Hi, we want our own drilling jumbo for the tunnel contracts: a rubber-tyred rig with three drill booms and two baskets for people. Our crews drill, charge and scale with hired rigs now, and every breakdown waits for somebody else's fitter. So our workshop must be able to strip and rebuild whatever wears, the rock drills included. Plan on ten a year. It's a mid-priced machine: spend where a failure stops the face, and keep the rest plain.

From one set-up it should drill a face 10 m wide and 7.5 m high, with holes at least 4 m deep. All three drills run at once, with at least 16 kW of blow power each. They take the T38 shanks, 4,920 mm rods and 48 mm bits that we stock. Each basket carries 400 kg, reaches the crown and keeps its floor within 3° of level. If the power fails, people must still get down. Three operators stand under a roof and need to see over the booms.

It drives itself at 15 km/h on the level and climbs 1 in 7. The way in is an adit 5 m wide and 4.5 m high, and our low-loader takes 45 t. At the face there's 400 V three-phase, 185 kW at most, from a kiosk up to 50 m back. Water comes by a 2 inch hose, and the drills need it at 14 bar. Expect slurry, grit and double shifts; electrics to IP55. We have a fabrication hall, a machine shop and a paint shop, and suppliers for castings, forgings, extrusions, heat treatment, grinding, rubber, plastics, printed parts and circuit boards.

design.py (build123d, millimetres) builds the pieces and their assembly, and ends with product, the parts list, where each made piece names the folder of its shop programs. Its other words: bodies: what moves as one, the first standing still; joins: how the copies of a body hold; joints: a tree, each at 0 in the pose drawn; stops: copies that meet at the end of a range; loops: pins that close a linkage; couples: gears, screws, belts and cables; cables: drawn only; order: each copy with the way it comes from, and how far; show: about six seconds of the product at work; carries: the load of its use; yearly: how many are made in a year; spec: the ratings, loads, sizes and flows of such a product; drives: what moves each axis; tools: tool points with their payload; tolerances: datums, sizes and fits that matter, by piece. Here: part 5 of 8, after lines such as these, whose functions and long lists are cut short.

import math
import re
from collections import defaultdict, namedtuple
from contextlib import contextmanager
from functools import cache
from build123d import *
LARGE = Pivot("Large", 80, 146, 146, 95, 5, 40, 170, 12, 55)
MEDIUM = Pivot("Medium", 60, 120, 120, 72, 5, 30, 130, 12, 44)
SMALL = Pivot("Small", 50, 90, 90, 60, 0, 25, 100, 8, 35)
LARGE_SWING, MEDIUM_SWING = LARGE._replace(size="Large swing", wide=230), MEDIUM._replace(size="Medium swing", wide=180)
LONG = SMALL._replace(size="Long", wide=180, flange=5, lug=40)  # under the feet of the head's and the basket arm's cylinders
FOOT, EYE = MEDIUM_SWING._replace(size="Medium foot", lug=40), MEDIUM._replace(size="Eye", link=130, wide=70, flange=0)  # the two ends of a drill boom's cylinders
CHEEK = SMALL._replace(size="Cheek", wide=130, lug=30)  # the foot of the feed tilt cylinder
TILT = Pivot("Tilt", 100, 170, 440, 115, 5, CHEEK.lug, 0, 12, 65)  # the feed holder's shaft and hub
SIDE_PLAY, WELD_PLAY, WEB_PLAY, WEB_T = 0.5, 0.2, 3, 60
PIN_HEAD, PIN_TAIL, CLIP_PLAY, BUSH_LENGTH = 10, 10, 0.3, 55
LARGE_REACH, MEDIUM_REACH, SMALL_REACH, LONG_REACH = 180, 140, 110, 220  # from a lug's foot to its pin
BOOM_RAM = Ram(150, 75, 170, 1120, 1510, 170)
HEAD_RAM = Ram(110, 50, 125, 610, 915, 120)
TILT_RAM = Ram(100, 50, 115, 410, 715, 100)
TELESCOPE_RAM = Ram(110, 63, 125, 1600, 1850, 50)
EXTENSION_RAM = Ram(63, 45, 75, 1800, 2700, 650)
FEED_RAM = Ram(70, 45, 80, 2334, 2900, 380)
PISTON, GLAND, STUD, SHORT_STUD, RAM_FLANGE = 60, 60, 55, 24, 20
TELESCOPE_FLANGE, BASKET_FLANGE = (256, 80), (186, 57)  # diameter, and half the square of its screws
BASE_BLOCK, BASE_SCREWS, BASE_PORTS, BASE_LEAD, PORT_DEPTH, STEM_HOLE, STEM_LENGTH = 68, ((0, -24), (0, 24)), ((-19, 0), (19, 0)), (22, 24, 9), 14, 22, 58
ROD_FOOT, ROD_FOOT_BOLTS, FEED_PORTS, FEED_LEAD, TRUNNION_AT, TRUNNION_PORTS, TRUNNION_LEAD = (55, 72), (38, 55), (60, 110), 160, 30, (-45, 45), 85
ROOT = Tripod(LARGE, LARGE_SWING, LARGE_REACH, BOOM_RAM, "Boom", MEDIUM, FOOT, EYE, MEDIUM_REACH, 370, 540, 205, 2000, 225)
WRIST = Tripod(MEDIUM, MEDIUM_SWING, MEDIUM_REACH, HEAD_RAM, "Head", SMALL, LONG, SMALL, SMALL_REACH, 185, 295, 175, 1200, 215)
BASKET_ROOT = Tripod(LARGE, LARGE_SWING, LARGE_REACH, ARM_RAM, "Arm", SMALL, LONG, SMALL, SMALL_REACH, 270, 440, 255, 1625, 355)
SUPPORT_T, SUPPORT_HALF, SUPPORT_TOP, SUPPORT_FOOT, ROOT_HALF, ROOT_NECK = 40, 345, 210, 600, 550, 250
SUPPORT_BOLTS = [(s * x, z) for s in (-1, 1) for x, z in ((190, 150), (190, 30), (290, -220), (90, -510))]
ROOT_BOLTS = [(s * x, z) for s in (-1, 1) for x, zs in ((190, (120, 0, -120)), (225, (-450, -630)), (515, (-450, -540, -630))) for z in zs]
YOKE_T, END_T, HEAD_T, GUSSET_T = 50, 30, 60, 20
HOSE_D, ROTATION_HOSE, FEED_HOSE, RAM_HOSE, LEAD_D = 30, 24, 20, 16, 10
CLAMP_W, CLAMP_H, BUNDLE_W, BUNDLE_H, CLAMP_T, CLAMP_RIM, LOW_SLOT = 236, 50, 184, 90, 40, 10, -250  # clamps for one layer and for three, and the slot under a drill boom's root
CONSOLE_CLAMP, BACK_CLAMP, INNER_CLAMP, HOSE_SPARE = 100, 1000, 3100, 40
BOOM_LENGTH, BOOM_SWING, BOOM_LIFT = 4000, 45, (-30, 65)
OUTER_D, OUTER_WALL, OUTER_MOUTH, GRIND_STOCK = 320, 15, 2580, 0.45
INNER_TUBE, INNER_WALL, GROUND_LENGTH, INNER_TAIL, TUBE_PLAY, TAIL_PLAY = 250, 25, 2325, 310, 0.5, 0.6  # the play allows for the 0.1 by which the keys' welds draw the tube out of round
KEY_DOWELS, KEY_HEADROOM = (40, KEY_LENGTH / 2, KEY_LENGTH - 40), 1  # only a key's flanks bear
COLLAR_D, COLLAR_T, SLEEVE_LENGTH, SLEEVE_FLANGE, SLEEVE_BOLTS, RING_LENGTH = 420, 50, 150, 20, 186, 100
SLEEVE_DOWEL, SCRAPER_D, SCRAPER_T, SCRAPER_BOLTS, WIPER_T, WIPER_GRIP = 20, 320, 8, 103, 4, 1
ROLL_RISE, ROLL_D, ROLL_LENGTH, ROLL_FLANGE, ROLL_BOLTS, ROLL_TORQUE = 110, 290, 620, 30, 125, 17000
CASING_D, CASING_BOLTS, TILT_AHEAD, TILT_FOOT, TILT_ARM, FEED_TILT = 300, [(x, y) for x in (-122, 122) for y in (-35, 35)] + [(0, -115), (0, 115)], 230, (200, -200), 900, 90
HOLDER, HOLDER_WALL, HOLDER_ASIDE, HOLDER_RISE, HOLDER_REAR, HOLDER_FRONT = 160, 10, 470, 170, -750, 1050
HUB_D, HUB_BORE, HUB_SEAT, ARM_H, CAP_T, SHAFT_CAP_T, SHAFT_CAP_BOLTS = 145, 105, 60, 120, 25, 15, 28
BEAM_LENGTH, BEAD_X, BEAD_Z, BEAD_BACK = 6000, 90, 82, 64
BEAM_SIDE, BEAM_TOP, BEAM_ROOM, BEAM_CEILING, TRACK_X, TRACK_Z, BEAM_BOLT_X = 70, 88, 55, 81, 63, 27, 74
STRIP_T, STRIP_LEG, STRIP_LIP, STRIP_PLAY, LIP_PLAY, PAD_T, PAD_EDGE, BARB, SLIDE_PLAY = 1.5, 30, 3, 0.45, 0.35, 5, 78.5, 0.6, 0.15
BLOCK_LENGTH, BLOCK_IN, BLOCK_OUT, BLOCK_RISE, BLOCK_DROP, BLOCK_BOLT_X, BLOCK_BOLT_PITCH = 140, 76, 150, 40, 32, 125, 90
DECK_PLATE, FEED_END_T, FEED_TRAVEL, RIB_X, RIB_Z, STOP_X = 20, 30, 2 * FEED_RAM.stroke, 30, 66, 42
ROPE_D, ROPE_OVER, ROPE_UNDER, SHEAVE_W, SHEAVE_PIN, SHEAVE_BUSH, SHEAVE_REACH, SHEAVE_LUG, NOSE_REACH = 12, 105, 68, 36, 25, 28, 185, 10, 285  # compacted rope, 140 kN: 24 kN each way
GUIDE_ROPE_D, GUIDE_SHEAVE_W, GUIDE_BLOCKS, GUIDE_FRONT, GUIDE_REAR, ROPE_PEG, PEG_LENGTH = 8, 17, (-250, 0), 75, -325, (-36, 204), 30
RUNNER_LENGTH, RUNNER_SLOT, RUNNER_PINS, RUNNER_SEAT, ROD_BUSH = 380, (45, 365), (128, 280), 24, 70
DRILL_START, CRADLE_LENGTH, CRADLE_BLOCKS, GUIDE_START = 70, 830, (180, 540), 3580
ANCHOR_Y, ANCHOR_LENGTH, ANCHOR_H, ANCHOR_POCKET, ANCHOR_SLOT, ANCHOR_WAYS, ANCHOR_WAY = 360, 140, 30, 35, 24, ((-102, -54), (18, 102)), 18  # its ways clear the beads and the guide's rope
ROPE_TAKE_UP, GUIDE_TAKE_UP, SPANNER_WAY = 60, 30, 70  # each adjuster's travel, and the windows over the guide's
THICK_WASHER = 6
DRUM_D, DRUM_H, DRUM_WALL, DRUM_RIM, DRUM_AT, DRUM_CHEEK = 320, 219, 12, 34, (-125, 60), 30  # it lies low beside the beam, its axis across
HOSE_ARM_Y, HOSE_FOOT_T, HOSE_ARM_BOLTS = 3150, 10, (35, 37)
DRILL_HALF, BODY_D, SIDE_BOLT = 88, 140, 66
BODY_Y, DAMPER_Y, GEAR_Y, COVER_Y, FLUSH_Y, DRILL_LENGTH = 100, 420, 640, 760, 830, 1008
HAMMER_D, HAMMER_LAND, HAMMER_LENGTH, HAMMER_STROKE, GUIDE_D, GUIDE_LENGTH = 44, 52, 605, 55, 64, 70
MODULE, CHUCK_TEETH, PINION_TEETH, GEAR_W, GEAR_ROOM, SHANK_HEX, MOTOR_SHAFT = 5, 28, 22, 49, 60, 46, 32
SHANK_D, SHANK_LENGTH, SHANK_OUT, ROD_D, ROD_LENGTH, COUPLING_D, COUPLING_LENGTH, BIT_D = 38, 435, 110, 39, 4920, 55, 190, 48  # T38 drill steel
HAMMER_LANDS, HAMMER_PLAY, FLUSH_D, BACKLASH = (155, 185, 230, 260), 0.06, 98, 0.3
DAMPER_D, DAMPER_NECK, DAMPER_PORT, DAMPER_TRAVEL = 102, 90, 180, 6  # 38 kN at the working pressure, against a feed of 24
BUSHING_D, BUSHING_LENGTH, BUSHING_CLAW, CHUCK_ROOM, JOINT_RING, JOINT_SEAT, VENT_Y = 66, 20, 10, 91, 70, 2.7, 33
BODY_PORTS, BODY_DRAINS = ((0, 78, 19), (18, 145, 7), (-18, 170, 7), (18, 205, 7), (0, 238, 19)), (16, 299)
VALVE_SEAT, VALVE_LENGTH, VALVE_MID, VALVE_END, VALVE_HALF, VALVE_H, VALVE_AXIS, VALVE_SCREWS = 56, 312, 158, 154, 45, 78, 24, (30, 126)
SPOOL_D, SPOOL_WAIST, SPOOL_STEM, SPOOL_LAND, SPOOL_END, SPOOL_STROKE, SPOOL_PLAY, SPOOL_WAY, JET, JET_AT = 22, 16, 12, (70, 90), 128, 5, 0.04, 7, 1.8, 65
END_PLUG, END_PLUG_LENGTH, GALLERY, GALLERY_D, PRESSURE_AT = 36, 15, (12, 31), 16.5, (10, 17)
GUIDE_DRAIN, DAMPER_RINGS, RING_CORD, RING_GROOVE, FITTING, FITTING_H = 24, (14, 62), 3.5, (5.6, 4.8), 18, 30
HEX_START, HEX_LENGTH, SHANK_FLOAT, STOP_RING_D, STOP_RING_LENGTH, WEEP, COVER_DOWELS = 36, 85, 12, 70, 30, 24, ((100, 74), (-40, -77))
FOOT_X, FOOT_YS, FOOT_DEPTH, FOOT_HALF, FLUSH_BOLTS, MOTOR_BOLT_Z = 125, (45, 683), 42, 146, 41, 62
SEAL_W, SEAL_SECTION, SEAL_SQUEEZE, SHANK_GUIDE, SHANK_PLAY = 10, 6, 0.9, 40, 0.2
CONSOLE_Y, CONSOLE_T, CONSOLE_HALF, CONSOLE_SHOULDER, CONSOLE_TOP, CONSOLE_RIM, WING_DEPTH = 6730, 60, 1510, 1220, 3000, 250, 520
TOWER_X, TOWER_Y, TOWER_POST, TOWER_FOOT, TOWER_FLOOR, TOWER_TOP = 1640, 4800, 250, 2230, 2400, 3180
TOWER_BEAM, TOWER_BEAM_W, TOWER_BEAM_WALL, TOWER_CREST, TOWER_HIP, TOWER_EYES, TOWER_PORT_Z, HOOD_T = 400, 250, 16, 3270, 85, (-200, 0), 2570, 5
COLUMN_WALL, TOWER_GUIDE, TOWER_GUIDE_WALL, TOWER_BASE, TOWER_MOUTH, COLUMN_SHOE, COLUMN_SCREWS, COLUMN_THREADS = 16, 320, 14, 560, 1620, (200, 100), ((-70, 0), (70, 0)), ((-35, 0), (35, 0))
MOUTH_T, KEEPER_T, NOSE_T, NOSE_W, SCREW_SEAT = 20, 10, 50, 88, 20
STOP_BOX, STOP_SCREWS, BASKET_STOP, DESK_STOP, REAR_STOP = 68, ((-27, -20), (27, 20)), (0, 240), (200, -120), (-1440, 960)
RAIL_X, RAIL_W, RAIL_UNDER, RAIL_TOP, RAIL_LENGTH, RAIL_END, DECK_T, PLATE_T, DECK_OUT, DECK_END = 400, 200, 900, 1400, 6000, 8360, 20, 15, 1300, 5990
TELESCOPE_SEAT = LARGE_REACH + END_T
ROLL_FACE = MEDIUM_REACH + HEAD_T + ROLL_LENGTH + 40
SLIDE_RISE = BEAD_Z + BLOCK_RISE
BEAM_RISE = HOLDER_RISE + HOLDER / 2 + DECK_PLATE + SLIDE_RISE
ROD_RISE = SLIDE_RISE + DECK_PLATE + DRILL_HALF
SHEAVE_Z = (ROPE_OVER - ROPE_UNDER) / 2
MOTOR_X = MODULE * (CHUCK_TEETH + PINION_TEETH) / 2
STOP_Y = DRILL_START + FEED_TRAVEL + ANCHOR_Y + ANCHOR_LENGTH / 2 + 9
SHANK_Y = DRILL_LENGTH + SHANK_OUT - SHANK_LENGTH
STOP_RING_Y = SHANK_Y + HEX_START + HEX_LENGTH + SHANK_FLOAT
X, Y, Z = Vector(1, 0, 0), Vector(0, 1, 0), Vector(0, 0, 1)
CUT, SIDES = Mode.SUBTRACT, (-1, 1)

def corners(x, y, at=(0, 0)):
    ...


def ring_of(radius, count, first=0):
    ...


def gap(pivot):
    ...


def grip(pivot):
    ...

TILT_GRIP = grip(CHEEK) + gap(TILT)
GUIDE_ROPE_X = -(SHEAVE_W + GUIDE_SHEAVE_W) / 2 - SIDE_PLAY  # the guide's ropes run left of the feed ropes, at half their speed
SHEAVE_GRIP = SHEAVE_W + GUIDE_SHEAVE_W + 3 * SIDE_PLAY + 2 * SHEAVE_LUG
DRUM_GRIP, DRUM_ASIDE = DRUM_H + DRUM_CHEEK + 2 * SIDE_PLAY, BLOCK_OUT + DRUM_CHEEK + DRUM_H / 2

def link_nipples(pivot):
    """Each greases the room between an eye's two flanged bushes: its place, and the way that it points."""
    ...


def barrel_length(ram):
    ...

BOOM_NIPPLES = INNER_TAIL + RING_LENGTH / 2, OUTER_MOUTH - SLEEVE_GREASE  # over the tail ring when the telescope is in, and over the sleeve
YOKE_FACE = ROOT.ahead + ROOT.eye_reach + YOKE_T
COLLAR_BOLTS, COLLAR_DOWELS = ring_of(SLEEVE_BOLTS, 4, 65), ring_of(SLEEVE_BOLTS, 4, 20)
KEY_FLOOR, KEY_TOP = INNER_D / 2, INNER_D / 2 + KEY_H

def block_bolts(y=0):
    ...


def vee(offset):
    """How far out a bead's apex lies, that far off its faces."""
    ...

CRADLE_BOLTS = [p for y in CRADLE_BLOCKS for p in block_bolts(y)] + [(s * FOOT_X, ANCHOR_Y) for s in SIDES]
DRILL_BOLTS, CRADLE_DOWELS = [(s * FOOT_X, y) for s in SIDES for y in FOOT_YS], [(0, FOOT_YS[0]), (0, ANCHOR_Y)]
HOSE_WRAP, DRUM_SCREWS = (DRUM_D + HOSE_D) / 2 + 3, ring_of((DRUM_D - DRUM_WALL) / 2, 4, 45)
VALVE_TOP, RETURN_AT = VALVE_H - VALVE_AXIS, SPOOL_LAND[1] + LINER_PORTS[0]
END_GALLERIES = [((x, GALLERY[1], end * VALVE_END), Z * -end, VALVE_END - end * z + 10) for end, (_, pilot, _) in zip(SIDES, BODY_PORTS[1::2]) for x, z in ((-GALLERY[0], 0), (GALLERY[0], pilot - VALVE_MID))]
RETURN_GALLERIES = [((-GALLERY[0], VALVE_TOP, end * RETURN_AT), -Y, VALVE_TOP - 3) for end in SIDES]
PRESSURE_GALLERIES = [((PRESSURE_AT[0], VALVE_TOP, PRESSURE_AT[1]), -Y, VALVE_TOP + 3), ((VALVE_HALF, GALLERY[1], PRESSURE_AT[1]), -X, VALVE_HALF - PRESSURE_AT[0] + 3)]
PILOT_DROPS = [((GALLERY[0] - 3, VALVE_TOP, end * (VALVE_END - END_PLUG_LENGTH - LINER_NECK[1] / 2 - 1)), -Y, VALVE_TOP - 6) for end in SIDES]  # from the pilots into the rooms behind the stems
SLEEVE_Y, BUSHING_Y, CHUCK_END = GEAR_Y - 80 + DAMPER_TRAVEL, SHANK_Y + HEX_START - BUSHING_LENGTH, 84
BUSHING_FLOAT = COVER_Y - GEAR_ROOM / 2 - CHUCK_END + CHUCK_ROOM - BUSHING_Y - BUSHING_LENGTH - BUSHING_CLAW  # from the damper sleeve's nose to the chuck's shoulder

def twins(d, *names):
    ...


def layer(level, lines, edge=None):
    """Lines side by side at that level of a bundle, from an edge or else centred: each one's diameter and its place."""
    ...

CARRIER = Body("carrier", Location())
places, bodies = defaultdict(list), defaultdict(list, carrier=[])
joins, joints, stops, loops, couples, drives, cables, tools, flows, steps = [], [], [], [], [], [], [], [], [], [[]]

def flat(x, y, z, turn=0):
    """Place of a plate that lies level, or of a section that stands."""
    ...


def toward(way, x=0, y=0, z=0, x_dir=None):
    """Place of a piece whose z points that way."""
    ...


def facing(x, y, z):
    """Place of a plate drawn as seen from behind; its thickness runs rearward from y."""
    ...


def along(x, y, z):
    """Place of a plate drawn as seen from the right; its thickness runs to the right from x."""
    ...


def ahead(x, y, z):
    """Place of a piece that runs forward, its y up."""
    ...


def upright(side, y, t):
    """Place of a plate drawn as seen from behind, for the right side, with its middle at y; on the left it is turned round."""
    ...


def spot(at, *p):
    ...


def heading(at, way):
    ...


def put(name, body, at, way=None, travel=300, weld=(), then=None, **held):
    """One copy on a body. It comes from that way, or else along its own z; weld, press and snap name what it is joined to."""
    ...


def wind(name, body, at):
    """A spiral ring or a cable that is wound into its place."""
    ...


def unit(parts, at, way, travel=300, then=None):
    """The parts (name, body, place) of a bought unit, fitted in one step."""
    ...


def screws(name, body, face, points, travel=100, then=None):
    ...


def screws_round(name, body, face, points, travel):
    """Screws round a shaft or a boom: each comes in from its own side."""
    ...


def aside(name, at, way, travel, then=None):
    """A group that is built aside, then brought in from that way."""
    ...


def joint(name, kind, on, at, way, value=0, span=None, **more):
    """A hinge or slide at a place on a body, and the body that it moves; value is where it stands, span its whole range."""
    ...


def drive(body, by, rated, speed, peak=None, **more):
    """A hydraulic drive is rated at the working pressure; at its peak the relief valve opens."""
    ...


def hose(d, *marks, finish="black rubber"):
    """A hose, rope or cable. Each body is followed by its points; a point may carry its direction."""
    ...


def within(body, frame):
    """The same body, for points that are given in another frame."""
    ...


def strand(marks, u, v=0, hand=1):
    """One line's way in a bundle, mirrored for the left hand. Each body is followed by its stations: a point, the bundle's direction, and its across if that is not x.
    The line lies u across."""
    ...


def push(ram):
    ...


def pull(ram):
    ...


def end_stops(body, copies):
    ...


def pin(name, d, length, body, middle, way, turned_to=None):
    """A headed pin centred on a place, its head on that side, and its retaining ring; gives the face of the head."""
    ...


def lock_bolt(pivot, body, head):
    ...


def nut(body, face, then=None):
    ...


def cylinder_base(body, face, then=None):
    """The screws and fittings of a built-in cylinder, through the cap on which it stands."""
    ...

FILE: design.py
def rod_foot(boom, rise=0):
    """The bolts and fittings of a telescope cylinder's rod, through the root plate."""
    for z in (-ROD_FOOT_BOLTS[1], ROD_FOOT_BOLTS[1]):
        screws("Bolt M16x55", boom, facing(0, LARGE_REACH, rise + z), [(s * ROD_FOOT_BOLTS[0], 0) for s in SIDES], 58, heading(boom.at, Z * (330 - z)))
    screws("Port stem", boom, facing(0, TELESCOPE_SEAT, rise), BASE_PORTS, 52, heading(boom.at, Z * 330))


def pivot_pin(pivot, body, middle, way, lock):
    """A pin in a fork, its lock bolt on that side of it, and for a plain eye its grease nipple."""
    head = pin(f"{pivot.size} pin", pivot.pin, grip(pivot), body, middle, way, lock)
    lock_bolt(pivot, body, head)
    if not pivot.flange:
        put("Grease nipple", body, head, travel=15)


def fork(pivot, reach, body, middle, axis, back, onto):
    """Two lugs welded on a face that lies that far back from their pin."""
    for side in SIDES:
        foot = Plane(back * reach + axis * (side * (gap(pivot) + pivot.lug) - pivot.lug) / 2, x_dir=axis.cross(back), z_dir=axis).location
        put(f"{pivot.size.removesuffix(' swing')} lug", body, middle * foot, Vector(heading(middle, -back)), reach, weld=onto)


def bushed_link(pivot, swing, body, at, blades=False):
    link = put(f"{pivot.size} cross link", body, at)
    for x in (gap(SMALL) / 2, -grip(SMALL) / 2) * blades:
        put("Master blade", body, at * along(x, pivot.offset, 0), -Z, 50, weld=link)
    for eye, y, axis in ((swing, 0, Z), (pivot, pivot.offset, X)):
        for side in SIDES if eye.flange else (1,):
            put(f"{eye.size.split()[0]} bush", body, at * toward(axis * side, 0, y, 0) * Pos(0, 0, eye.wide / 2 if eye.flange else -NOSE_W / 2), travel=eye.link, press=link)
    for place, way in link_nipples(pivot):
        put("Grease nipple", body, at * toward(way, *place), travel=15)


def ram_foot(tripod, side):
    return Pos(side * tripod.aside, LONG_REACH - tripod.reach, -tripod.below)


def support_forks(tripod, body, frame, onto):
    """The three upright forks of a tripod; frame lies on the boom's swing axis."""
    for pivot, reach, middle in [(tripod.swing, tripod.reach, frame)] + [(tripod.foot, LONG_REACH, frame * ram_foot(tripod, side)) for side in SIDES]:
        web = put(f"{(FOOT if pivot is LONG else pivot).size.removesuffix(' swing')} fork web", body, middle * along(-WEB_T / 2, 0, 0), Vector(heading(middle, Y)), reach, weld=onto)
        fork(pivot, reach, body, middle, Z, -Y, [onto, web])


def boom_forks(tripod, body, frame, end_plate, yoke_name, tube):
    """A boom's own fork, and the yoke with its cylinders' forks; frame lies on its lift axis."""
    fork(tripod.pivot, tripod.reach, body, frame, X, Y, end_plate)
    yoke_plate = put(yoke_name, body, frame * ahead(0, tripod.ahead + tripod.eye_reach, 0), travel=3000, weld=tube)
    for side in SIDES:
        fork(tripod.eye, tripod.eye_reach, body, frame * Pos(side * tripod.head_aside, tripod.ahead, -tripod.head_below), X, Y, yoke_plate)
    return yoke_plate


def tripod_rams(tripod, tag, support, frame, boom, boom_frame):
    """Two cylinders, each from a cross link on the support to a spherical bearing on the boom; gives their copies, and their barrels' bodies."""
    rams, tubes, offset = [], [], tripod.link.offset
    for side in SIDES:
        name = f"{tag} {'ab'[side > 0]}"
        foot = frame * ram_foot(tripod, side)
        head = boom_frame * Pos(side * tripod.head_aside, tripod.ahead, -tripod.head_below)
        span = ((support.at * foot).inverse() * boom.at * head).position
        level = math.hypot(span.X, span.Y) - offset
        link = joint(f"{name} link", "hinge", support, foot, Z, math.degrees(math.atan2(-span.X, span.Y)), (-60, 60))
        tube = joint(f"{name} barrel", "hinge", link, Pos(0, offset, 0), X, math.degrees(math.atan2(span.Z, level)), (-40, 75))
        rod = joint(f"{name} rod", "slide", tube, Pos(), Y, math.hypot(level, span.Z) - tripod.ram.closed, (0, tripod.ram.stroke))
        with aside(f"{name} link", link.at, Y, 150):
            bushed_link(tripod.link, tripod.foot, link, Pos())
        pivot_pin(tripod.foot, support, foot, -Z if tripod is WRIST else Z, -Y)  # head up
        rams.append(unit([(f"{tripod.kind} cylinder barrel", tube, Pos()), (f"{tripod.kind} cylinder rod", rod, Pos()), (f"{tripod.kind} cylinder ball", boom, head * toward(X))],
                         link.at, -Z, 85, (heading(link.at, Y * (40 if tripod is ROOT else 12) - Z * 120), *[heading(boom.at, Y * 1200 - Z * 60)] * (tripod is BASKET_ROOT))))
        pivot_pin(tripod.link, tube, Pos(), X * side, Y)
        pivot_pin(tripod.eye, boom, head, X * side, Y)
        loops.append({"between": [rod.name, boom.name], "type": "ball", "at": spot(boom.at * head, 0, 0, 0), "axis": heading(boom.at * head, X)})
        end_stops(rod, rams[-1])
        tubes.append(tube)
    return rams, tubes


def into_valve(tripod, tube, side, u):
    """The end of a line to a tripod's cylinder: past the inner side of its foot, and into the load-holding valve."""
    valve = -tripod.ram.tube / 2 - 22
    return strand([tube, (-side * (grip(tripod.link) / 2 + 30), 60, valve - 50, Y * 2 + X * side), (0, tripod.ram.base + 150, valve, Y)], u)


def tripod_drives(swing, lift, rams, ram, lever, lifting, speed):
    """Opposite strokes swing, equal strokes lift."""
    drive(swing, rams[0], (push(ram) + pull(ram)) * lever, speed, **{"with": lift.name})
    drive(lift, rams[1], lifting, speed, **{"with": swing.name})


def pinned_ram(name, kind, ram, base, foot, driven, head, way, locks, foot_pivot=SMALL):
    """A short cylinder between two level pins; locks are the sides of their lock bolts."""
    span = ((base.at * foot).inverse() * driven.at * head).position
    tube = joint(f"{name} barrel", "hinge", base, foot, X, math.degrees(math.atan2(span.Z, span.Y)), (-90, 120))
    rod = joint(f"{name} rod", "slide", tube, Pos(), Y, span.length - ram.closed, (0, ram.stroke))
    copies = unit([(f"{kind} cylinder barrel", tube, Pos()), (f"{kind} cylinder rod", rod, Pos())], tube.at, -Z, 300)
    pivot_pin(foot_pivot, base, foot, way, locks[0])
    pivot_pin(SMALL, driven, head, way, locks[1])
    loops.append({"between": [rod.name, driven.name], "at": spot(driven.at * head, 0, 0, 0), "axis": heading(driven.at * head, X)})
    end_stops(rod, copies)
    return copies, tube


def straight_ram(kind, ram, fixed, at, moving, out, way, travel=None):
    """A cylinder whose barrel is on one body and whose rod, that far out, is on another."""
    rod_at = moving.at.inverse() * fixed.at * at * Pos(0, out, 0)
    return unit([(f"{kind} cylinder barrel", fixed, at), (f"{kind} cylinder rod", moving, rod_at)], fixed.at * at, way, travel or ram.closed + out)


def boom_root(tripod, tag, base, x, y, z, swing, lift, swings, lifts):
    """A support plate bolted on a face at y, its cross link, and the two axes there."""
    frame = Pos(x, y + SUPPORT_T + LARGE_REACH, z)
    name, points = ("Support plate", ROOT_BOLTS) if tripod is ROOT else ("Arm support plate", SUPPORT_BOLTS)
    with aside(f"{tag} support", frame, Y, 300):
        support_forks(tripod, base, frame, put(name, base, ahead(x, y, z)))
    screws("Bolt M24x80", base, ahead(x, y + SUPPORT_T, z), points)
    link = joint(f"{tag} swing", "hinge", base, frame, Z, swing, swings)
    with aside(f"{tag} link", link.at, Y, 250):
        bushed_link(LARGE, LARGE_SWING, link, Pos(), tripod is BASKET_ROOT)
    pivot_pin(LARGE_SWING, base, frame, Z, -Y)
    return frame, link, joint(f"{tag} lift", "hinge", link, Pos(0, LARGE.offset, 0), X, lift, lifts)


def slide_blocks(body, middle, ys, under):
    """Pairs of lined blocks on the upper beads, or upside down on the lower ones; middle lies on the beam's axis."""
    for y in ys:
        for side in SIDES:
            up = -1 if under else 1
            seat = middle * toward(Y * -side * up, 0, y, up * BEAD_Z, X * side)
            with aside(f"{body.name} block {y} {side}", body.at * seat, X, 60):
                put("Slide pad", body, seat, X * -side, 40, snap=put("Slide block", body, seat))


DRILL_PORTS = [(0, y, ROD_RISE + z) for y, z in ((DAMPER_Y + DAMPER_PORT, BODY_D / 2), (COVER_Y - GEAR_ROOM / 2, DRILL_HALF), ((FLUSH_Y + DRILL_LENGTH) / 2, FLUSH_D / 2))]  # damper oil, oil mist, water
DRAIN_PORTS = [(0, BODY_Y + y, ROD_RISE + BODY_D / 2) for y in BODY_DRAINS]


def cradle_bolts(cradle, face, points):
    """Thick washers spread their preload on the aluminium."""
    screws("Thick washer", cradle, face, points)
    screws("Bolt M16x55", cradle, face * Pos(0, 0, THICK_WASHER), points)


def percussion_valve(tag, valve):
    """Built and tried on the bench, then screwed on; the accumulators take the pressure's and the return's pulses."""
    shuttle = joint(f"{tag} valve spool", "slide", valve, Pos(0, 0, -SPOOL_STROKE / 2), Z, 0, (0, SPOOL_STROKE), holds_by="load")
    with aside(f"{tag} percussion valve", valve.at, Y, 100):
        case = put("Percussion valve", valve, Pos())
        spool = put("Valve spool", shuttle, Pos(), travel=2 * VALVE_END)
        for end, stop in zip(SIDES, (0, SPOOL_STROKE)):
            liner = put("Valve liner", valve, toward(Z * end, 0, 0, end * SPOOL_LAND[1]), travel=80, press=case)
            put("Plug M36", valve, toward(Z * end, 0, 0, end * VALVE_END), travel=25)
            stops.append({"joint": shuttle.name, "at": stop, "between": [spool, liner]})
        for name, ways in (("Plug M18", END_GALLERIES), ("Plug M10", PILOT_DROPS)):
            for mouth, way, _ in ways:
                put(name, valve, toward(-way, *mouth), travel=20)
        for x, z, _ in BODY_PORTS:
            put("Pilot port ring" if x else "Chamber port ring", valve, facing(x, JOINT_SEAT / 2 - VALVE_AXIS, z - VALVE_MID), travel=20)
    screws("Screw M12x100", valve, ahead(0, VALVE_TOP, 0), corners(*VALVE_SCREWS), 110)
    for ways in (RETURN_GALLERIES, PRESSURE_GALLERIES):
        for name, (mouth, way, _) in zip(("Accumulator", "Hose fitting"), ways):
            put(name, valve, toward(-way, *mouth), travel=20)


def rock_drill(tag, cradle):
    """Cradle and drill; the origin is the drill's rear face, on the beam's axis."""
    top, axis = SLIDE_RISE + DECK_PLATE, lambda y, x=0: ahead(x, y, ROD_RISE)
    gear_y = COVER_Y - GEAR_ROOM / 2
    spindle = joint(f"{tag} rotation", "hinge", cradle, axis(gear_y), Z)
    pinion = joint(f"{tag} pinion", "hinge", cradle, axis(gear_y, -MOTOR_X), Z)
    piston = joint(f"{tag} impact", "slide", cradle, axis(SHANK_Y - HAMMER_LENGTH), Z, 0, (-HAMMER_STROKE, 0), holds_by="load")
    string = joint(f"{tag} shank float", "slide", spindle, Pos(0, 0, SHANK_Y - gear_y), Z, 0, (0, SHANK_FLOAT), holds_by="load")
    damper = joint(f"{tag} recoil", "slide", cradle, axis(SLEEVE_Y), Z, 0, (-DAMPER_TRAVEL, 0), holds_by="load")
    follower = joint(f"{tag} bushing float", "slide", spindle, Pos(0, 0, BUSHING_Y - gear_y), Z, 0, (0, BUSHING_FLOAT), holds_by="load", after={string.name: SHANK_FLOAT})
    flank = axis(BODY_Y) * Rot(0, 0, 90)  # the valve lies on the right, so that the drill stays low and can work close to the wall
    valve = flank * Pos(0, VALVE_SEAT + VALVE_AXIS, VALVE_MID)
    deck = put("Cradle", cradle, flat(0, 0, SLIDE_RISE))
    for at, z in zip(CRADLE_DOWELS, (SLIDE_RISE, SLIDE_RISE - ANCHOR_H)):
        put("Dowel 20", cradle, flat(*at, z), travel=60, press=deck)
    slide_blocks(cradle, Pos(), CRADLE_BLOCKS, False)
    put("Rope anchor", cradle, ahead(0, ANCHOR_Y, SLIDE_RISE - ANCHOR_H / 2), -Z, 60)
    cradle_bolts(cradle, flat(0, 0, top), CRADLE_BOLTS)
    with aside(f"{tag} drill", cradle.at, Z, 300):
        housing = put("Gear housing", cradle, axis(GEAR_Y))
        put("Large bush", cradle, axis(COVER_Y - GEAR_ROOM), travel=130, press=housing)
        motor = unit([("Rotation motor", cradle, axis(GEAR_Y, -MOTOR_X)), ("Rotation motor shaft", pinion, Pos(0, 0, GEAR_Y - gear_y))], cradle.at, -Y, 130)
        screws("Screw M12x35", cradle, toward(-Y, -MOTOR_X, GEAR_Y - 16, ROD_RISE), [(0, -MOTOR_BOLT_Z), (0, MOTOR_BOLT_Z)], 40)
        small = put("Rotation pinion", pinion, Pos(), travel=70)
        wind("Retaining ring 32", pinion, Pos(0, 0, GEAR_W / 2 + 0.1))
        large = put("Rotation chuck", spindle, Rot(0, 0, 180 / CHUCK_TEETH), travel=130)
        for at in COVER_DOWELS:
            put("Dowel 10", cradle, axis(COVER_Y - 16) * Pos(*at), travel=25, press=housing)
        with aside(f"{tag} gear cover", cradle.at, Y, 70):
            put("Large bush", cradle, toward(-Y, 0, COVER_Y, ROD_RISE), -Y, 70, press=put("Gear cover", cradle, axis(COVER_Y)))
        bushing = put("Chuck bushing", follower, Rot(0, 0, 180 / CHUCK_TEETH), -Z, 100)
        with aside(f"{tag} damper", cradle.at, -Y, 100):
            case = put("Damper housing", cradle, axis(DAMPER_Y))
            put("Piston seal", cradle, axis(DAMPER_Y), -Y, 30, press=case)
            with aside(f"{tag} damper sleeve", cradle.at, Y, 100):
                sleeve = put("Damper sleeve", damper, Pos())
                for name, z in zip(("Rear", "Front"), DAMPER_RINGS):
                    put(f"{name} damper ring", damper, Pos(0, 0, z), -Z, z + 10)
        with aside(f"{tag} hammer", cradle.at, -Y, 300):
            tube = put("Drill body", cradle, flank)
            put("Piston guide", cradle, axis(DAMPER_Y - GUIDE_LENGTH), travel=80, press=tube)
            hammer = put("Impact piston", piston, Pos(), -Z, 600)
            put("Piston guide", cradle, toward(-Y, 0, BODY_Y - 4 + GUIDE_LENGTH, ROD_RISE), travel=110, press=tube)
            for y, out in ((BODY_Y - 4, -1), (DAMPER_Y, 1)):
                put("Joint ring", cradle, axis(y - out * JOINT_SEAT / 2), Y * out)
        with aside(f"{tag} back head", cradle.at, -Y, 50):
            back = put("Back head", cradle, axis(0))
            put("Piston seal", cradle, axis(BODY_Y - 4 - SEAL_W), travel=30, press=back)
            put("Breather", cradle, flat(0, VENT_Y, ROD_RISE + DRILL_HALF), travel=20)
        screws("Side bolt", cradle, toward(-Y, 0, 0, ROD_RISE), corners(SIDE_BOLT, SIDE_BOLT), 820)
        percussion_valve(tag, within(cradle, valve))
        put("Damper accumulator", cradle, along(BODY_D / 2, DAMPER_Y + DAMPER_PORT, ROD_RISE), travel=40)
        shank = put("Shank adapter", string, Rot(0, 0, 180 / CHUCK_TEETH), travel=160)
        with aside(f"{tag} flushing head", cradle.at, Y, 310):
            nose = put("Flushing head", cradle, axis(FLUSH_Y))
            put("Flushing seal", cradle, axis(STOP_RING_Y + STOP_RING_LENGTH), -Y, 50, press=nose)
            ring = put("Stop ring", cradle, axis(STOP_RING_Y), -Y, 40, press=nose)
            put("Flushing seal", cradle, axis(DRILL_LENGTH - SHANK_GUIDE - SEAL_W), travel=70, press=nose)
            put("Shank guide", cradle, axis(DRILL_LENGTH - SHANK_GUIDE), travel=60, press=nose)
        screws("Screw M12x35", cradle, axis(FLUSH_Y + 20), corners(FLUSH_BOLTS + 3, FLUSH_BOLTS + 3), 200)
        for at in DRILL_PORTS + DRAIN_PORTS:
            put("Hose fitting", cradle, flat(*at), travel=20)
    cradle_bolts(cradle, toward(-Z, 0, 0, SLIDE_RISE), [(x, -y) for x, y in DRILL_BOLTS])
    stops.extend([{"joint": piston.name, "at": 0, "between": [hammer, shank]}, {"joint": piston.name, "at": -HAMMER_STROKE, "between": [hammer, back]}])
    stops.extend([{"joint": string.name, "at": 0, "between": [shank, bushing]}, {"joint": string.name, "at": SHANK_FLOAT, "between": [shank, ring]}])
    stops.extend([{"joint": damper.name, "at": 0, "between": [sleeve, housing]}, {"joint": damper.name, "at": -DAMPER_TRAVEL, "between": [sleeve, case]}])
    stops.extend([{"joint": follower.name, "at": 0, "between": [bushing, sleeve]}, {"joint": follower.name, "at": BUSHING_FLOAT, "between": [bushing, large]}])
    couples.append({"follows": pinion.name, "drive": spindle.name, "ratio": -CHUCK_TEETH / PINION_TEETH, "between": [small, large]})
    drive(spindle, motor, 540, 1790, brake=False)
    return string


def bushed_sheave(name, wheel, way, travel, bush="Sheave bush", length=30):
    with aside(wheel.name, wheel.at, way, travel):
        put(bush, wheel, toward(X, -length / 2), travel=50, press=put(name, wheel, toward(X)))


SHEAVE_X = (SHEAVE_W - SHEAVE_GRIP) / 2 + SIDE_PLAY + SHEAVE_LUG


def sheave_bracket(beam, at, out, name, tip):
    """An end plate with two cheeks and a plate across their tips; at lies on the beam's end, and out is the way along y that it faces."""
    end, y = put(name, beam, at), at.position.Y + out * FEED_END_T
    cheeks = [put("Sheave cheek", beam, toward(X * out, SHEAVE_X + (side * (SHEAVE_GRIP - SHEAVE_LUG) - out * SHEAVE_LUG) / 2, y, SHEAVE_Z, Y * out), Y * out, 60, weld=end) for side in SIDES]
    put(tip, beam, at * Pos(0, SHEAVE_Z, FEED_END_T + NOSE_REACH), weld=cheeks)
    put("Rope adjuster", beam, at * Pos(0, ROPE_UNDER, FEED_END_T), travel=FEED_END_T + ROPE_TAKE_UP + 5, then=Vector(heading(beam.at, Z)) * 150)
    return end


def end_sheaves(tag, beam, y):
    """A sheave for each rope, on one pin."""
    axis = Pos(0, y, SHEAVE_Z)
    bushed_sheave("End sheave", joint(f"{tag} sheave", "hinge", beam, axis, X), Z, 200)
    bushed_sheave("Guide sheave", joint(f"{tag} guide sheave", "hinge", beam, axis * Pos(GUIDE_ROPE_X, 0, 0), X), Z, 200, "Guide sheave bush", 15)
    pin("Sheave pin", SHEAVE_PIN, SHEAVE_GRIP, beam, axis * Pos(SHEAVE_X, 0, 0), X)

def feed(tag, beam, hand):
    """Beam, feed cylinder, sheaves, rod guides, cradle and drill; the origin is the middle of the beam's rear end."""
    cradle = joint(f"{tag} feed", "slide", beam, Pos(0, DRILL_START, 0), Y, 0, (0, FEED_TRAVEL))
    runner = joint(f"{tag} runner", "slide", beam, Pos(0, FEED_RAM.closed + FEED_RAM.stroke, 0), Y, 0, (-FEED_RAM.stroke, 0))
    guide = joint(f"{tag} guide", "slide", beam, Pos(0, GUIDE_START, 0), Y, 0, (0, FEED_RAM.stroke))
    nose, tail, bend = BEAM_LENGTH + FEED_END_T + SHEAVE_REACH, -FEED_END_T - SHEAVE_REACH, ROPE_OVER - SHEAVE_Z
    put("Feed beam", beam, ahead(0, 0, 0))
    strips = [toward(-Y * side, side * vee(STRIP_T), BEAM_LENGTH * (side > 0), up * BEAD_Z, Z - X * side) for side, up in corners(1, 1)]
    unit([("Guide strip", beam, at) for at in strips], beam.at, Y, BEAM_LENGTH + 50)
    stop = put("Screw M12x20", beam, flat(STOP_X, STOP_Y, BEAM_TOP), travel=30)
    with aside(f"{tag} cradle", beam.at, -Y, DRILL_START + 1200):
        string = rock_drill(tag, cradle)
    with aside(f"{tag} guide", beam.at, Y, BEAM_LENGTH - GUIDE_START + 450):
        carriage = put("Guide carriage", guide, lying(hand, SLIDE_RISE, DECK_PLATE))
        put("Drum cheek", guide, along(hand * (BLOCK_OUT + DRUM_CHEEK / 2) - DRUM_CHEEK / 2, *DRUM_AT), X * hand, 50, weld=carriage)
        stand = put("Middle rod guide", guide, ahead(0, GUIDE_FRONT - DECK_PLATE, SLIDE_RISE + DECK_PLATE), Z, weld=carriage)
        for y, out in ((GUIDE_FRONT, 1), (GUIDE_REAR, -1)):
            lug_at = toward(-Y * out, GUIDE_ROPE_X, y, ROPE_OVER, X * out)
            put("Guide rope lug", guide, lug_at, -Z, 50, weld=carriage)
            put("Guide rope adjuster", guide, lug_at * Pos(0, 0, DECK_PLATE), travel=DECK_PLATE + GUIDE_TAKE_UP + 5, then=Vector(heading(beam.at, -Z)) * 60)
        put("Rod bush", guide, ahead(0, GUIDE_FRONT, ROD_RISE), press=stand)
        slide_blocks(guide, Pos(), GUIDE_BLOCKS, False)
        screws("Bolt M16x45", guide, flat(0, 0, SLIDE_RISE + DECK_PLATE), [p for y in GUIDE_BLOCKS for p in block_bolts(y)])
        drum = joint(f"{tag} hose drum", "hinge", guide, toward(X * hand, hand * (BLOCK_OUT + DRUM_CHEEK), *DRUM_AT), Z)
        with aside(drum.name, drum.at, Z, 100):
            put("Hose drum", drum, Pos(0, 0, DRUM_WALL))
            for seat in (toward(-Z, 0, 0, DRUM_WALL), Pos(0, 0, DRUM_H - DRUM_WALL)):
                bolted("Drum flange", seat, DRUM_WALL, "Screw M6x25", DRUM_SCREWS, 50, body=drum)
        pin("Drum pin", SHEAVE_PIN, DRUM_GRIP, guide, Pos(hand * (BLOCK_OUT + DRUM_GRIP / 2), *DRUM_AT), X * hand)
    with aside(f"{tag} feed drive", beam.at, -Y, BEAM_LENGTH):
        sheave_bracket(beam, facing(0, 0, 0), -1, "Rear end plate", "Feed guard")
        ram = straight_ram("Feed", FEED_RAM, beam, Rot(0, 90 - 90 * hand, 0), runner, FEED_RAM.stroke, Y, 100)  # its ports face the hoses
        for at in BASE_SCREWS:
            screws("Screw M12x55", beam, facing(0, -FEED_END_T, 0), [at], 100, Vector(heading(beam.at, Z)) * 200)
        end_sheaves(f"{tag} rear", beam, tail)
        put("Cylinder saddle", beam, ahead(0, barrel_length(FEED_RAM) - 60, 0), travel=2600, press=ram[0])
        slider = put("Sheave runner", runner, Pos(), Y, 60)
        put("Rope peg", runner, toward(-Z, *ROPE_PEG, 0.5 - TRACK_Z), travel=35)
        for k, y in enumerate(RUNNER_PINS):
            bushed_sheave("Runner sheave", joint(f"{tag} runner sheave {k + 1}", "hinge", runner, Pos(0, y, 0), X), Z, 120)
            put("Runner pin", runner, toward(X, 0, y, 0), travel=140, press=slider)
    screws_round("Screw M12x55", beam, facing(0, -FEED_END_T, 0), corners(BEAM_BOLT_X, BEAD_Z), 60)
    screws("Port stem", beam, toward(X * hand, hand * FEED_RAM.tube / 2), [(y, 0) for y in FEED_PORTS], 50)
    with aside(f"{tag} nose", beam.at, Y, 100):
        end = sheave_bracket(beam, ahead(0, BEAM_LENGTH, 0), 1, "Front end plate", "Nose plate")
        end_sheaves(f"{tag} front", beam, nose)
        put("Nose buffer", beam, ahead(0, BEAM_LENGTH + FEED_END_T + NOSE_REACH + DECK_PLATE, SHEAVE_Z), travel=40)
        put("Rod bush", beam, ahead(0, BEAM_LENGTH + FEED_END_T, ROD_RISE), travel=40, press=end)
    screws("Screw M12x55", beam, ahead(0, BEAM_LENGTH + FEED_END_T, 0), corners(BEAM_BOLT_X, BEAD_Z), 60)
    foot = toward(X * hand, hand * BEAM_SIDE, HOSE_ARM_Y, 0, Y * hand)
    with aside(f"{tag} hose arm", beam.at, X * hand, 50):
        arm = put("Hose arm", beam, upright(hand, HOSE_ARM_Y, GUSSET_T), X * hand, 50, weld=put("Hose arm foot", beam, foot))
        put("Hose clamp", beam, toward(Y, hand * DRUM_ASIDE, HOSE_ARM_Y, DRUM_AT[1] - HOSE_WRAP), -Z, 50, weld=arm)
    screws("Bolt M8x25", beam, foot * Pos(0, 0, HOSE_FOOT_T), corners(*HOSE_ARM_BOLTS), 30)
    put("Rod coupling", string, Pos(0, 0, SHANK_LENGTH - COUPLING_LENGTH / 2), travel=150)
    put("Drill rod", string, Pos(0, 0, SHANK_LENGTH), travel=ROD_LENGTH + 200)
    bit = put("Drill bit", string, Pos(0, 0, SHANK_LENGTH + ROD_LENGTH), travel=80)
    flows.append({"of": "water", "bar": 14, "in": spot(cradle.at, 0, DRILL_PORTS[2][1], ROD_RISE + SHANK_D / 2 + 8), "out": spot(string.at, 0, 0, SHANK_LENGTH + ROD_LENGTH + 60), "bore": 7})
    round_end = lambda x, y, out: (beam, (x, y, ROPE_OVER, Y * out), (x, y + out * bend, SHEAVE_Z, -Z), (x, y, -ROPE_UNDER, -Y * out))
    round_runner = lambda y, out: (runner, (0, y, -ROPE_UNDER, Y * out), (0, y + out * ROPE_UNDER, 0, Z), (0, y, ROPE_UNDER, -Y * out))
    for out, y, wheel, adjuster, lug_y in ((1, nose, RUNNER_PINS[1], BEAM_LENGTH, GUIDE_FRONT), (-1, tail, RUNNER_PINS[0], 0, GUIDE_REAR)):  # cradle and guide are each drawn forward and back
        hose(ROPE_D, cradle, (0, ANCHOR_Y + out * ANCHOR_POCKET, ROPE_OVER, Y * out), *round_end(0, y, out), *round_runner(wheel, -out), beam, (0, adjuster, ROPE_UNDER, Y * out), finish="steel")
        hose(GUIDE_ROPE_D, guide, (GUIDE_ROPE_X, lug_y, ROPE_OVER, Y * out), *round_end(GUIDE_ROPE_X, y, out),
             runner, (ROPE_PEG[0], ROPE_PEG[1] + out * 10, 5 - TRACK_Z - PEG_LENGTH, -Y * out), finish="steel")
    couples.extend({"follows": body.name, "drive": leader.name, "ratio": ratio, "cable": True} for body, leader, ratio in ((runner, cradle, -0.5), (guide, runner, -1)))
    end_stops(runner, ram)
    stops.append({"joint": cradle.name, "at": FEED_TRAVEL, "between": [f"Rope anchor-{len(places['Rope anchor'])}", stop]})
    drive(cradle, ram, pull(FEED_RAM) / 2, 500)
    tools.append({"on": bit, "at": spot(string.at, 0, 0, SHANK_LENGTH + ROD_LENGTH + 68), "payload_kg": 0})
    return cradle, guide


def feed_holder(tag, holder, hand):
    """Hub, tube and saddles; the origin is on the tilt axis, in the plane of the tilt cylinder."""
    x, hub_start = hand * HOLDER_ASIDE, grip(CHEEK) / 2 + SIDE_PLAY + TILT.flange
    tube = put("Holder tube", holder, ahead(x, HOLDER_REAR, HOLDER_RISE))
    put("Holder rear cap", holder, facing(x, HOLDER_REAR, HOLDER_RISE), weld=tube)
    put("Tube cap", holder, ahead(x, HOLDER_FRONT, HOLDER_RISE), weld=tube)
    webs = [put("Holder web", holder, along(x + side * 40 - GUSSET_T / 2, 0, 0), -Z, weld=tube) for side in SIDES]
    hub = put("Holder hub", holder, toward(X * hand, hand * hub_start), travel=400, weld=webs)
    arm = put("Tilt arm", holder, toward(-X * hand, x - hand * HOLDER / 2, TILT_ARM, SMALL_REACH + ARM_H / 2), weld=tube)
    fork(SMALL, SMALL_REACH, holder, Pos(0, TILT_ARM, 0), X, Z, arm)
    ys = HOLDER_REAR + 100, HOLDER_FRONT - 400
    for y in ys:
        put("Holder saddle", holder, flat(x, y, HOLDER_RISE + HOLDER / 2), weld=tube)
    for side, reach in ((-1, 0), (1, TILT.wide)):
        put("Tilt bush", holder, toward(X * hand * side, hand * (hub_start + reach)), travel=60, press=hub)
    put("Grease nipple", holder, toward(-Y, hand * (hub_start + TILT.wide / 2), 1 - HUB_D / 2, 0), travel=15)
    return ys


def flank_clamp(name, body, side, x, y, onto, z=0):
    put(name, body, toward(Y, side * x, y, z, Z * side), X * side, 100, weld=onto)


def drill_boom(p, supply):
    """supply is the hoses' way from the desk."""
    tag = p.name
    root, link, outer = boom_root(ROOT, tag, CARRIER, p.x, CONSOLE_Y, p.z, p.swing, p.lift, (-BOOM_SWING, BOOM_SWING), BOOM_LIFT)
    inner = joint(f"{tag} telescope", "slide", outer, Pos(), Y, p.out, (0, TELESCOPE_RAM.stroke))
    wrist = joint(f"{tag} head tilt", "hinge", inner, Pos(0, BOOM_LENGTH, 0), X, p.tilt, (-BOOM_LIFT[1], -BOOM_LIFT[0]))
    head = joint(f"{tag} head swing", "hinge", wrist, Pos(0, MEDIUM.offset, 0), Z, p.turn, (-BOOM_SWING, BOOM_SWING))
    casing = joint(f"{tag} roll-over", "hinge", head, Pos(0, ROLL_FACE, ROLL_RISE), Y, p.roll, (-180, 180))
    # The feed tilts through its whole range once the head is straight and the feed lies on top, run forward
    holder = joint(f"{tag} feed tilt", "hinge", casing, Pos(0, END_T + TILT_AHEAD, 0), X, 0, (0, FEED_TILT),
                   after={head.name: -p.turn, casing.name: -p.roll, f"{tag} feed extension": EXTENSION_RAM.stroke - p.extension})
    beam_rear = Pos(p.hand * HOLDER_ASIDE, HOLDER_FRONT - EXTENSION_RAM.closed - EXTENSION_RAM.stroke, BEAM_RISE)
    beam = joint(f"{tag} feed extension", "slide", holder, beam_rear, Y, p.extension, (0, EXTENSION_RAM.stroke))
    over, tip = Rot(180, 0, 0), Pos(0, BOOM_LENGTH, 0) * Rot(180, 0, 0)  # the head's tripod is the root's, turned over

    with aside(f"{tag} outer boom", outer.at, Y, 250):
        tube = put("Outer boom", outer, ahead(0, TELESCOPE_SEAT, 0))
        end = put("Root plate", outer, facing(0, TELESCOPE_SEAT, 0), weld=tube)
        carrier = boom_forks(ROOT, outer, Pos(), end, "Outer yoke", tube)
        collar = put("Mouth collar", outer, ahead(0, OUTER_MOUTH - COLLAR_T, 0), weld=tube)
        for side in SIDES:
            out = Vector(side * ROOT.head_aside, 0, -ROOT.head_below).normalized()
            put("Outer gusset", outer, toward(Y.cross(out), *(out * OUTER_D / 2 + Y * YOKE_FACE), Y) * Pos(0, 0, -GUSSET_T / 2), out, weld=[tube, carrier, collar])
        put("Bundle clamp", outer, ahead(0, BACK_CLAMP, (OUTER_D + BUNDLE_H) / 2), Z, 100, weld=tube)
        flank_clamp("Bundle clamp", outer, -p.hand, (COLLAR_D + BUNDLE_H) / 2, OUTER_MOUTH - COLLAR_T / 2, collar)
        for y in BOOM_NIPPLES:
            put("Grease nipple", outer, flat(0, y, OUTER_D / 2), travel=15)
    pivot_pin(LARGE, outer, Pos(), X * (p.hand if p.x else 1), Y)
    rams, lifters = tripod_rams(ROOT, f"{tag} boom cylinder", CARRIER, root, outer, Pos())
    tripod_drives(link, outer, rams, BOOM_RAM, 0.2, 2 * push(BOOM_RAM) * 0.4, 6)

    with aside(f"{tag} inner boom", outer.at, Y, OUTER_MOUTH):
        tube = put("Inner boom", inner, ahead(0, INNER_TAIL, 0))
        end = put("Wrist plate", inner, tip * facing(0, MEDIUM_REACH + END_T, 0), weld=tube)
        carrier = boom_forks(WRIST, inner, tip, end, "Inner yoke", tube)
        flank_clamp("Bundle clamp", inner, -p.hand, (INNER_TUBE + BUNDLE_H) / 2, INNER_CLAMP, tube)
        for side in SIDES:  # both are welded at once, so the tube stays straight
            put("Boom key", inner, toward(Y, 0, INNER_TAIL + RING_LENGTH, 0, Z * side), X * side, 30, weld=tube)
            for y in KEY_DOWELS:
                put("Dowel 10", inner, toward(-X * side, side * KEY_TOP, INNER_TAIL + RING_LENGTH + y, 0), X * side, 35, press=tube)
        with aside(f"{tag} mouth sleeve", outer.at, -Y, OUTER_MOUTH):
            put("Mouth sleeve", outer, ahead(0, OUTER_MOUTH, 0))
            put("Boom wiper", outer, ahead(0, OUTER_MOUTH + SLEEVE_FLANGE, 0), travel=30)
            bolted("Boom scraper", ahead(0, OUTER_MOUTH + SLEEVE_FLANGE + WIPER_T, 0), SCRAPER_T, "Screw M6x25", corners(SCRAPER_BOLTS, SCRAPER_BOLTS), 30, body=outer)
        put("Tail ring", inner, facing(0, INNER_TAIL + RING_LENGTH, 0), travel=120)
        ram = straight_ram("Telescope", TELESCOPE_RAM, inner, Pos(0, TELESCOPE_SEAT + TELESCOPE_RAM.closed, 0) * Rot(0, 0, 180), outer, p.out, Y, 1900)
        screws("Screw M12x55", inner, facing(0, INNER_TAIL - RAM_FLANGE, 0), corners(TELESCOPE_FLANGE[1], TELESCOPE_FLANGE[1]), 60)
    for at in COLLAR_DOWELS:
        put("Dowel 20", outer, ahead(0, OUTER_MOUTH + SLEEVE_FLANGE - 50, 0) * Pos(*at), travel=55, press=collar)
    screws_round("Bolt M16x55", outer, ahead(0, OUTER_MOUTH + SLEEVE_FLANGE, 0), COLLAR_BOLTS, 60)
    rod_foot(outer)
    end_stops(inner, ram)
    drive(inner, ram, pull(TELESCOPE_RAM), 120)

    with aside(f"{tag} head link", wrist.at, Y, 200):
        bushed_link(MEDIUM, MEDIUM_SWING, wrist, Pos(0, MEDIUM.offset, 0) * over)
    pivot_pin(MEDIUM, inner, Pos(0, BOOM_LENGTH, 0), X, -Y)
    with aside(f"{tag} head", head.at, Y, 200):
        support_forks(WRIST, head, over, put("Head plate", head, over * ahead(0, -MEDIUM_REACH - HEAD_T, 0)))
    pivot_pin(MEDIUM_SWING, head, Pos(), Z, Y)
    rams, turners = tripod_rams(WRIST, f"{tag} head cylinder", head, over, inner, tip)
    tripod_drives(head, wrist, rams, HEAD_RAM, 0.11, 2 * pull(HEAD_RAM) * 0.2, 8)

    seat = ahead(0, MEDIUM_REACH + HEAD_T, ROLL_RISE)
    actuator = unit([("Roll actuator case", head, seat), ("Roll actuator shaft", casing, ahead(0, -ROLL_LENGTH - 40, 0))], head.at, Y)
    screws("Bolt M20x55", head, seat * Pos(0, 0, ROLL_FLANGE), corners(ROLL_BOLTS, ROLL_BOLTS), 70)
    drive(casing, actuator, ROLL_TORQUE, 20)
    axis = Pos(0, END_T + TILT_AHEAD, 0)
    with aside(f"{tag} casing", casing.at, Y, 100):
        flange = put("Casing flange", casing, ahead(0, 0, 0))
        for x in (gap(CHEEK) / 2, -grip(CHEEK) / 2):
            put("Casing cheek", casing, axis * along(x, 0, 0), Y, weld=flange)
    screws("Bolt M20x55", casing, ahead(0, END_T, 0), CASING_BOLTS, 70)
    with aside(f"{tag} holder", holder.at, Z, 400):
        saddles = feed_holder(tag, holder, p.hand)
    shoulder = axis * toward(-X * p.hand, -p.hand * grip(CHEEK) / 2, 0, 0, -Y)
    put("Tilt shaft", casing, shoulder, travel=TILT_GRIP + 30)
    lock_bolt(TILT, casing, shoulder * Pos(0, 0, PIN_HEAD))
    bolted("Tilt shaft cap", shoulder * toward(-Z, 0, 0, -TILT_GRIP), SHAFT_CAP_T, "Bolt M16x45", ring_of(SHAFT_CAP_BOLTS, 3), 50, body=casing)
    ram, tilter = pinned_ram(f"{tag} tilt cylinder", "Tilt", TILT_RAM, casing, axis * Pos(0, *TILT_FOOT), holder, Pos(0, TILT_ARM, 0), -X * p.hand, (-Y, Z), CHEEK)
    drive(holder, ram, pull(TILT_RAM) * 0.161, 10)  # on its shortest lever, with the feed upright

    base = Pos(p.hand * HOLDER_ASIDE, HOLDER_FRONT, HOLDER_RISE) * Rot(0, 0, 180)
    ram = straight_ram("Extension", EXTENSION_RAM, holder, base, beam, EXTENSION_RAM.stroke - p.extension, Y, 1900)
    cylinder_base(holder, ahead(p.hand * HOLDER_ASIDE, HOLDER_FRONT, HOLDER_RISE))
    with aside(f"{tag} feed", beam.at, -Y, 60, Vector(heading(beam.at, Z)) * 900):
        cradle, guide = feed(tag, beam, p.hand)
    nut(beam, facing(0, -FEED_END_T, HOLDER_RISE - BEAM_RISE))
    middle = Pos(p.hand * HOLDER_ASIDE, 0, BEAM_RISE)
    slide_blocks(holder, middle, saddles, True)
    screws("Bolt M16x45", holder, middle * toward(-Z, 0, 0, -SLIDE_RISE - DECK_PLATE), [q for y in saddles for q in block_bolts(-y)], 55)
    end_stops(beam, ram)
    drive(beam, ram, pull(EXTENSION_RAM), 200)
    boom_hoses(p, supply, link, lifters, outer, inner, turners, head, casing, tilter, holder, beam, guide, cradle)


# A drill boom's lines. Three layers go over the telescope, and the drill's nine go on over the drum as one band; the fourth layer ends at the root
DRILL_LINES = {"percussion": HOSE_D, "return": HOSE_D, "water": HOSE_D, **twins(ROTATION_HOSE, "rotation")}, {"drain": RAM_HOSE, "damper": RAM_HOSE, "mist": LEAD_D, "encoders": LEAD_D}
BOOM_LINES = {**layer(19, DRILL_LINES[0]), **layer(-7, {**DRILL_LINES[1], **twins(FEED_HOSE, "feed"), **twins(RAM_HOSE, "extension")}), **layer(-26, twins(RAM_HOSE, "far head", "near head", "roll", "tilt"))}
ROOT_LINES = layer(-45, {**twins(FEED_HOSE, "far"), **twins(FEED_HOSE, "telescope"), **twins(FEED_HOSE, "near")})
DRUM_LINES = layer(0, {**DRILL_LINES[0], **DRILL_LINES[1]})
STEM_TIP = TELESCOPE_SEAT - STEM_LENGTH


def boom_hoses(p, supply, link, lifters, outer, inner, turners, head, casing, tilter, holder, beam, guide, cradle):
    """Every line from a desk to its port."""
    h, wrap, console, x, (drum_y, drum_z) = p.hand, HOSE_WRAP, within(CARRIER, Pos(p.x, CONSOLE_Y, p.z)), CONSOLE_CLAMP, DRUM_AT
    rim, wide, slim = CONSOLE_RIM + BUNDLE_H / 2, (COLLAR_D + BUNDLE_H) / 2, (INNER_TUBE + BUNDLE_H) / 2
    span, slack = INNER_CLAMP + p.out - OUTER_MOUTH, TELESCOPE_RAM.stroke - p.out + HOSE_SPARE
    sag, bight = math.sqrt(slack * (1.5 * span + slack)) / 2, (EXTENSION_RAM.stroke - p.extension) / 2 + 150  # both loops are long enough for the strokes that are left
    put("Bundle clamp", console, ahead(h * x, -CONSOLE_T / 2, rim), Z, 100, weld="Console plate-1")
    to_root = [*supply, console, *([(0, -WING_DEPTH, LOW_SLOT - 300, Z + Y * 0.3)] if p.x else [(0, -WING_DEPTH - 140, LOW_SLOT - 130, Z), (0, 40 - WING_DEPTH, LOW_SLOT + 45, Y)]),
               (0, -CONSOLE_T - 20, LOW_SLOT + 45, Y), (0, SUPPORT_T + 20, LOW_SLOT + 45, Y)]
    to_inner = [*supply, console, (0, -WING_DEPTH - 160, -150, Z), (x, -CONSOLE_T - 100, rim, Y), (x, 0, rim, Y), link, (x / 2, 260, 400 + 3 * p.lift, Y + Z * (p.lift / 60)),
                outer, *[(0, BACK_CLAMP + y, (OUTER_D + BUNDLE_H) / 2, Y) for y in (-CLAMP_T, CLAMP_T)], (-160, 1550, 160, Y - (X + Z) * 0.25, X + Z),
                (-wide, YOKE_FACE - 100, 10, Y, Z), (-wide, OUTER_MOUTH + 40, 0, Y, Z), (-wide - 45, OUTER_MOUTH + span / 2, -sag, Y, Z),
                inner, *[(-slim, INNER_CLAMP + y, 0, Y, Z) for y in (-CLAMP_T, CLAMP_T)]]
    to_wrist = [*to_inner, (-125, INNER_CLAMP + 240, 105, Y + Z * 0.6 + X * 0.4, X + Z), (0, INNER_CLAMP + 430, 290, Y + Z)]  # up between the head's cylinders, to turn back into their valves
    to_head = [*to_inner, (-150, BOOM_LENGTH - 350, -150, Y - Z * 0.3 + X * 0.2, Z - X), head, (20, 130, -270, Y - Z * 0.3 + X * 0.2, -X)]
    to_casing = [*to_head, (170, 620, -310, Y + X * 0.3, -X)]
    to_beam = [*to_casing, holder, (HOLDER_ASIDE + 170, 0, -170, X + Y + Z, -X - Z)]
    loop = [beam, (DRUM_ASIDE, HOSE_ARM_Y - 750, drum_z - wrap - bight, Y + Z * 0.3, -X), (DRUM_ASIDE, HOSE_ARM_Y - 200, drum_z - wrap, Y, -X)]
    drum = [guide, (DRUM_ASIDE, drum_y, drum_z - wrap, Y, -X), (DRUM_ASIDE, drum_y + wrap, drum_z, Z, -X), (DRUM_ASIDE, drum_y, drum_z + wrap, -Y, -X)]

    def line(name, way, *end):
        d, u, v = {**BOOM_LINES, **ROOT_LINES}[name]
        hose(d, *strand(way, u, v, h), *end)

    elbow = lambda x, y, z: [(x / 2 + h * 170, y + 260, max(z, ROD_RISE + DRILL_HALF + 20)), (x, y, z, -X * h - Y * 0.6 - Z * 0.3)]  # each ends in a swept elbow
    valve_x, valve_y = VALVE_SEAT + VALVE_AXIS, BODY_Y + VALVE_MID
    over = [(-150, 860, ROD_RISE + 140), (140, 690, ROD_RISE + 135)] * (h < 0)  # a left-hand feed's hoses cross the drill to its valve
    ports = {"percussion": [*over[:1], (valve_x + GALLERY[1] + h * 50, valve_y + 260, ROD_RISE + 105), (valve_x + GALLERY[1], valve_y + PRESSURE_AT[1], ROD_RISE + VALVE_HALF + FITTING_H, -Y - Z * 0.5)],
             "return": [*over, (280, valve_y + RETURN_AT + 125, ROD_RISE + 10, -Y - Z * 0.25), (valve_x + VALVE_TOP + FITTING_H, valve_y + RETURN_AT, ROD_RISE - GALLERY[0], -X)],
             **{name: elbow(x, y, z + FITTING_H) for name, (x, y, z) in zip(("damper", "mist", "water", "drain"), [*DRILL_PORTS, DRAIN_PORTS[1]])},
             **{name: [(h * 150 - 60, DAMPER_Y + y + 260, ROD_RISE + 125), (-MOTOR_X, DAMPER_Y + y, ROD_RISE + 45, -Z - Y * 0.5)] for name, y in (("rotation 1", 110), ("rotation 2", 70), ("encoders", 45))}}
    for name, (_, u, _) in DRUM_LINES.items():
        line(name, to_beam, *strand([*loop, *drum, cradle, (DRUM_ASIDE, max(ports[name][0][1] + 350, DRILL_LENGTH), drum_z + wrap, -Y, -X)], u, 0, h), *ports[name])
    hose(LEAD_D, cradle, *[(x, y, z + FITTING_H, Y + Z * way) for (x, y, z), way in zip(DRAIN_PORTS, (0.25, -0.25))])  # the rear guide's drain joins the front one's
    for k, j, port, (stem, _) in zip((1, 2), SIDES, FEED_PORTS, BASE_PORTS):
        u = j * FEED_HOSE / 2
        for name, side in (("far", -h), ("near", h)):
            line(f"{name} {k}", to_root, *into_valve(ROOT, lifters[side > 0], side, h * u))
            line(f"{name} head {k}", to_wrist, *strand([turners[side > 0], (-side * 155, 200, -100, -Y, -X), (-side * 78, 120, -90, X * side, -Y * side)], -h * u),
                 into_valve(WRIST, turners[side > 0], side, -h * u)[-1])
        line(f"telescope {k}", to_root, *strand([link, (0, 110, LOW_SLOT, Y), outer, (0, STEM_TIP - 70, -70, Z), (0, STEM_TIP, 0, Y)], stem, 0, h))  # it ends in a swept elbow
        line(f"roll {k}", to_head, *strand([(200, 460, 60, Z, Y), (45, 460, ROLL_RISE + ROLL_D / 2 + 8, -X, Y)], u, 0, h))
        line(f"tilt {k}", to_casing, *strand([casing, (170, 220, -330, Y + Z * 0.4, -Z), tilter, (150, 60, -60, Y, -Z), (TILT_RAM.tube / 2, 230, 0, Y - X, -Z)], u, 0, h))
        line(f"extension {k}", to_casing, *strand([holder, (HOLDER_ASIDE - 90, 100, -170, Y + Z * 0.6), (HOLDER_ASIDE, 600, 50, Y), (HOLDER_ASIDE, HOLDER_FRONT + STEM_LENGTH, 50, Y),
                                                   (HOLDER_ASIDE, HOLDER_FRONT + STEM_LENGTH + 60, HOLDER_RISE - 60, Z), (HOLDER_ASIDE, HOLDER_FRONT + STEM_LENGTH, HOLDER_RISE, -Y)], stem, 0, h))
        line(f"feed {k}", to_beam, *strand(loop, u, -HOSE_D, h), *strand([(DRUM_ASIDE - 20, HOSE_ARM_Y - 120, -15, Z - X * 0.3, -X), (240, HOSE_ARM_Y - 200, 60, -Y, -X), (200, HOSE_ARM_Y - 700, 0, -Y, -X),
                                                                          (200, 400, 0, -Y, -X)], u, 0, h), (h * (FEED_RAM.tube / 2 + STEM_LENGTH), port, 0, -X * h))


def lying(side, z, t):
    """Place of a level plate drawn for the right side; on the left it is turned over."""
    return flat(0, 0, z) if side > 0 else Pos(0, 0, z + t) * Rot(0, 180, 0)


def bolted(name, seat, foot, bolt, points, travel=300, way=None, body=CARRIER, then=None):
    """A unit, and the bolts through its foot."""
    put(name, body, seat, way, travel, then=then)
    screws(bolt, body, seat * Pos(0, 0, foot), points, travel if then else 70, then)


def stop_station(body, seat, travel=50, then=None):
    bolted("Emergency stop station", seat, 4, "Screw M4x10", STOP_SCREWS, travel, body=body, then=then)


def tower_guide(side, beam):
    c, at = CARRIER, lambda z: flat(side * TOWER_X, TOWER_Y, z)
    guide = put("Tower guide", c, at(TOWER_BASE), X * side, weld=beam)
    put("Tower belt", c, at(RAIL_TOP - TOWER_BEAM - END_T), -Z, 460, weld=[guide, beam])
    put("Tower belt", c, at(RAIL_TOP), weld=[guide, beam])
    put("Tower belt", c, at(TOWER_MOUTH - END_T), weld=guide)
    put("Tower base", c, at(TOWER_BASE - END_T), -Z, 50, weld=guide)
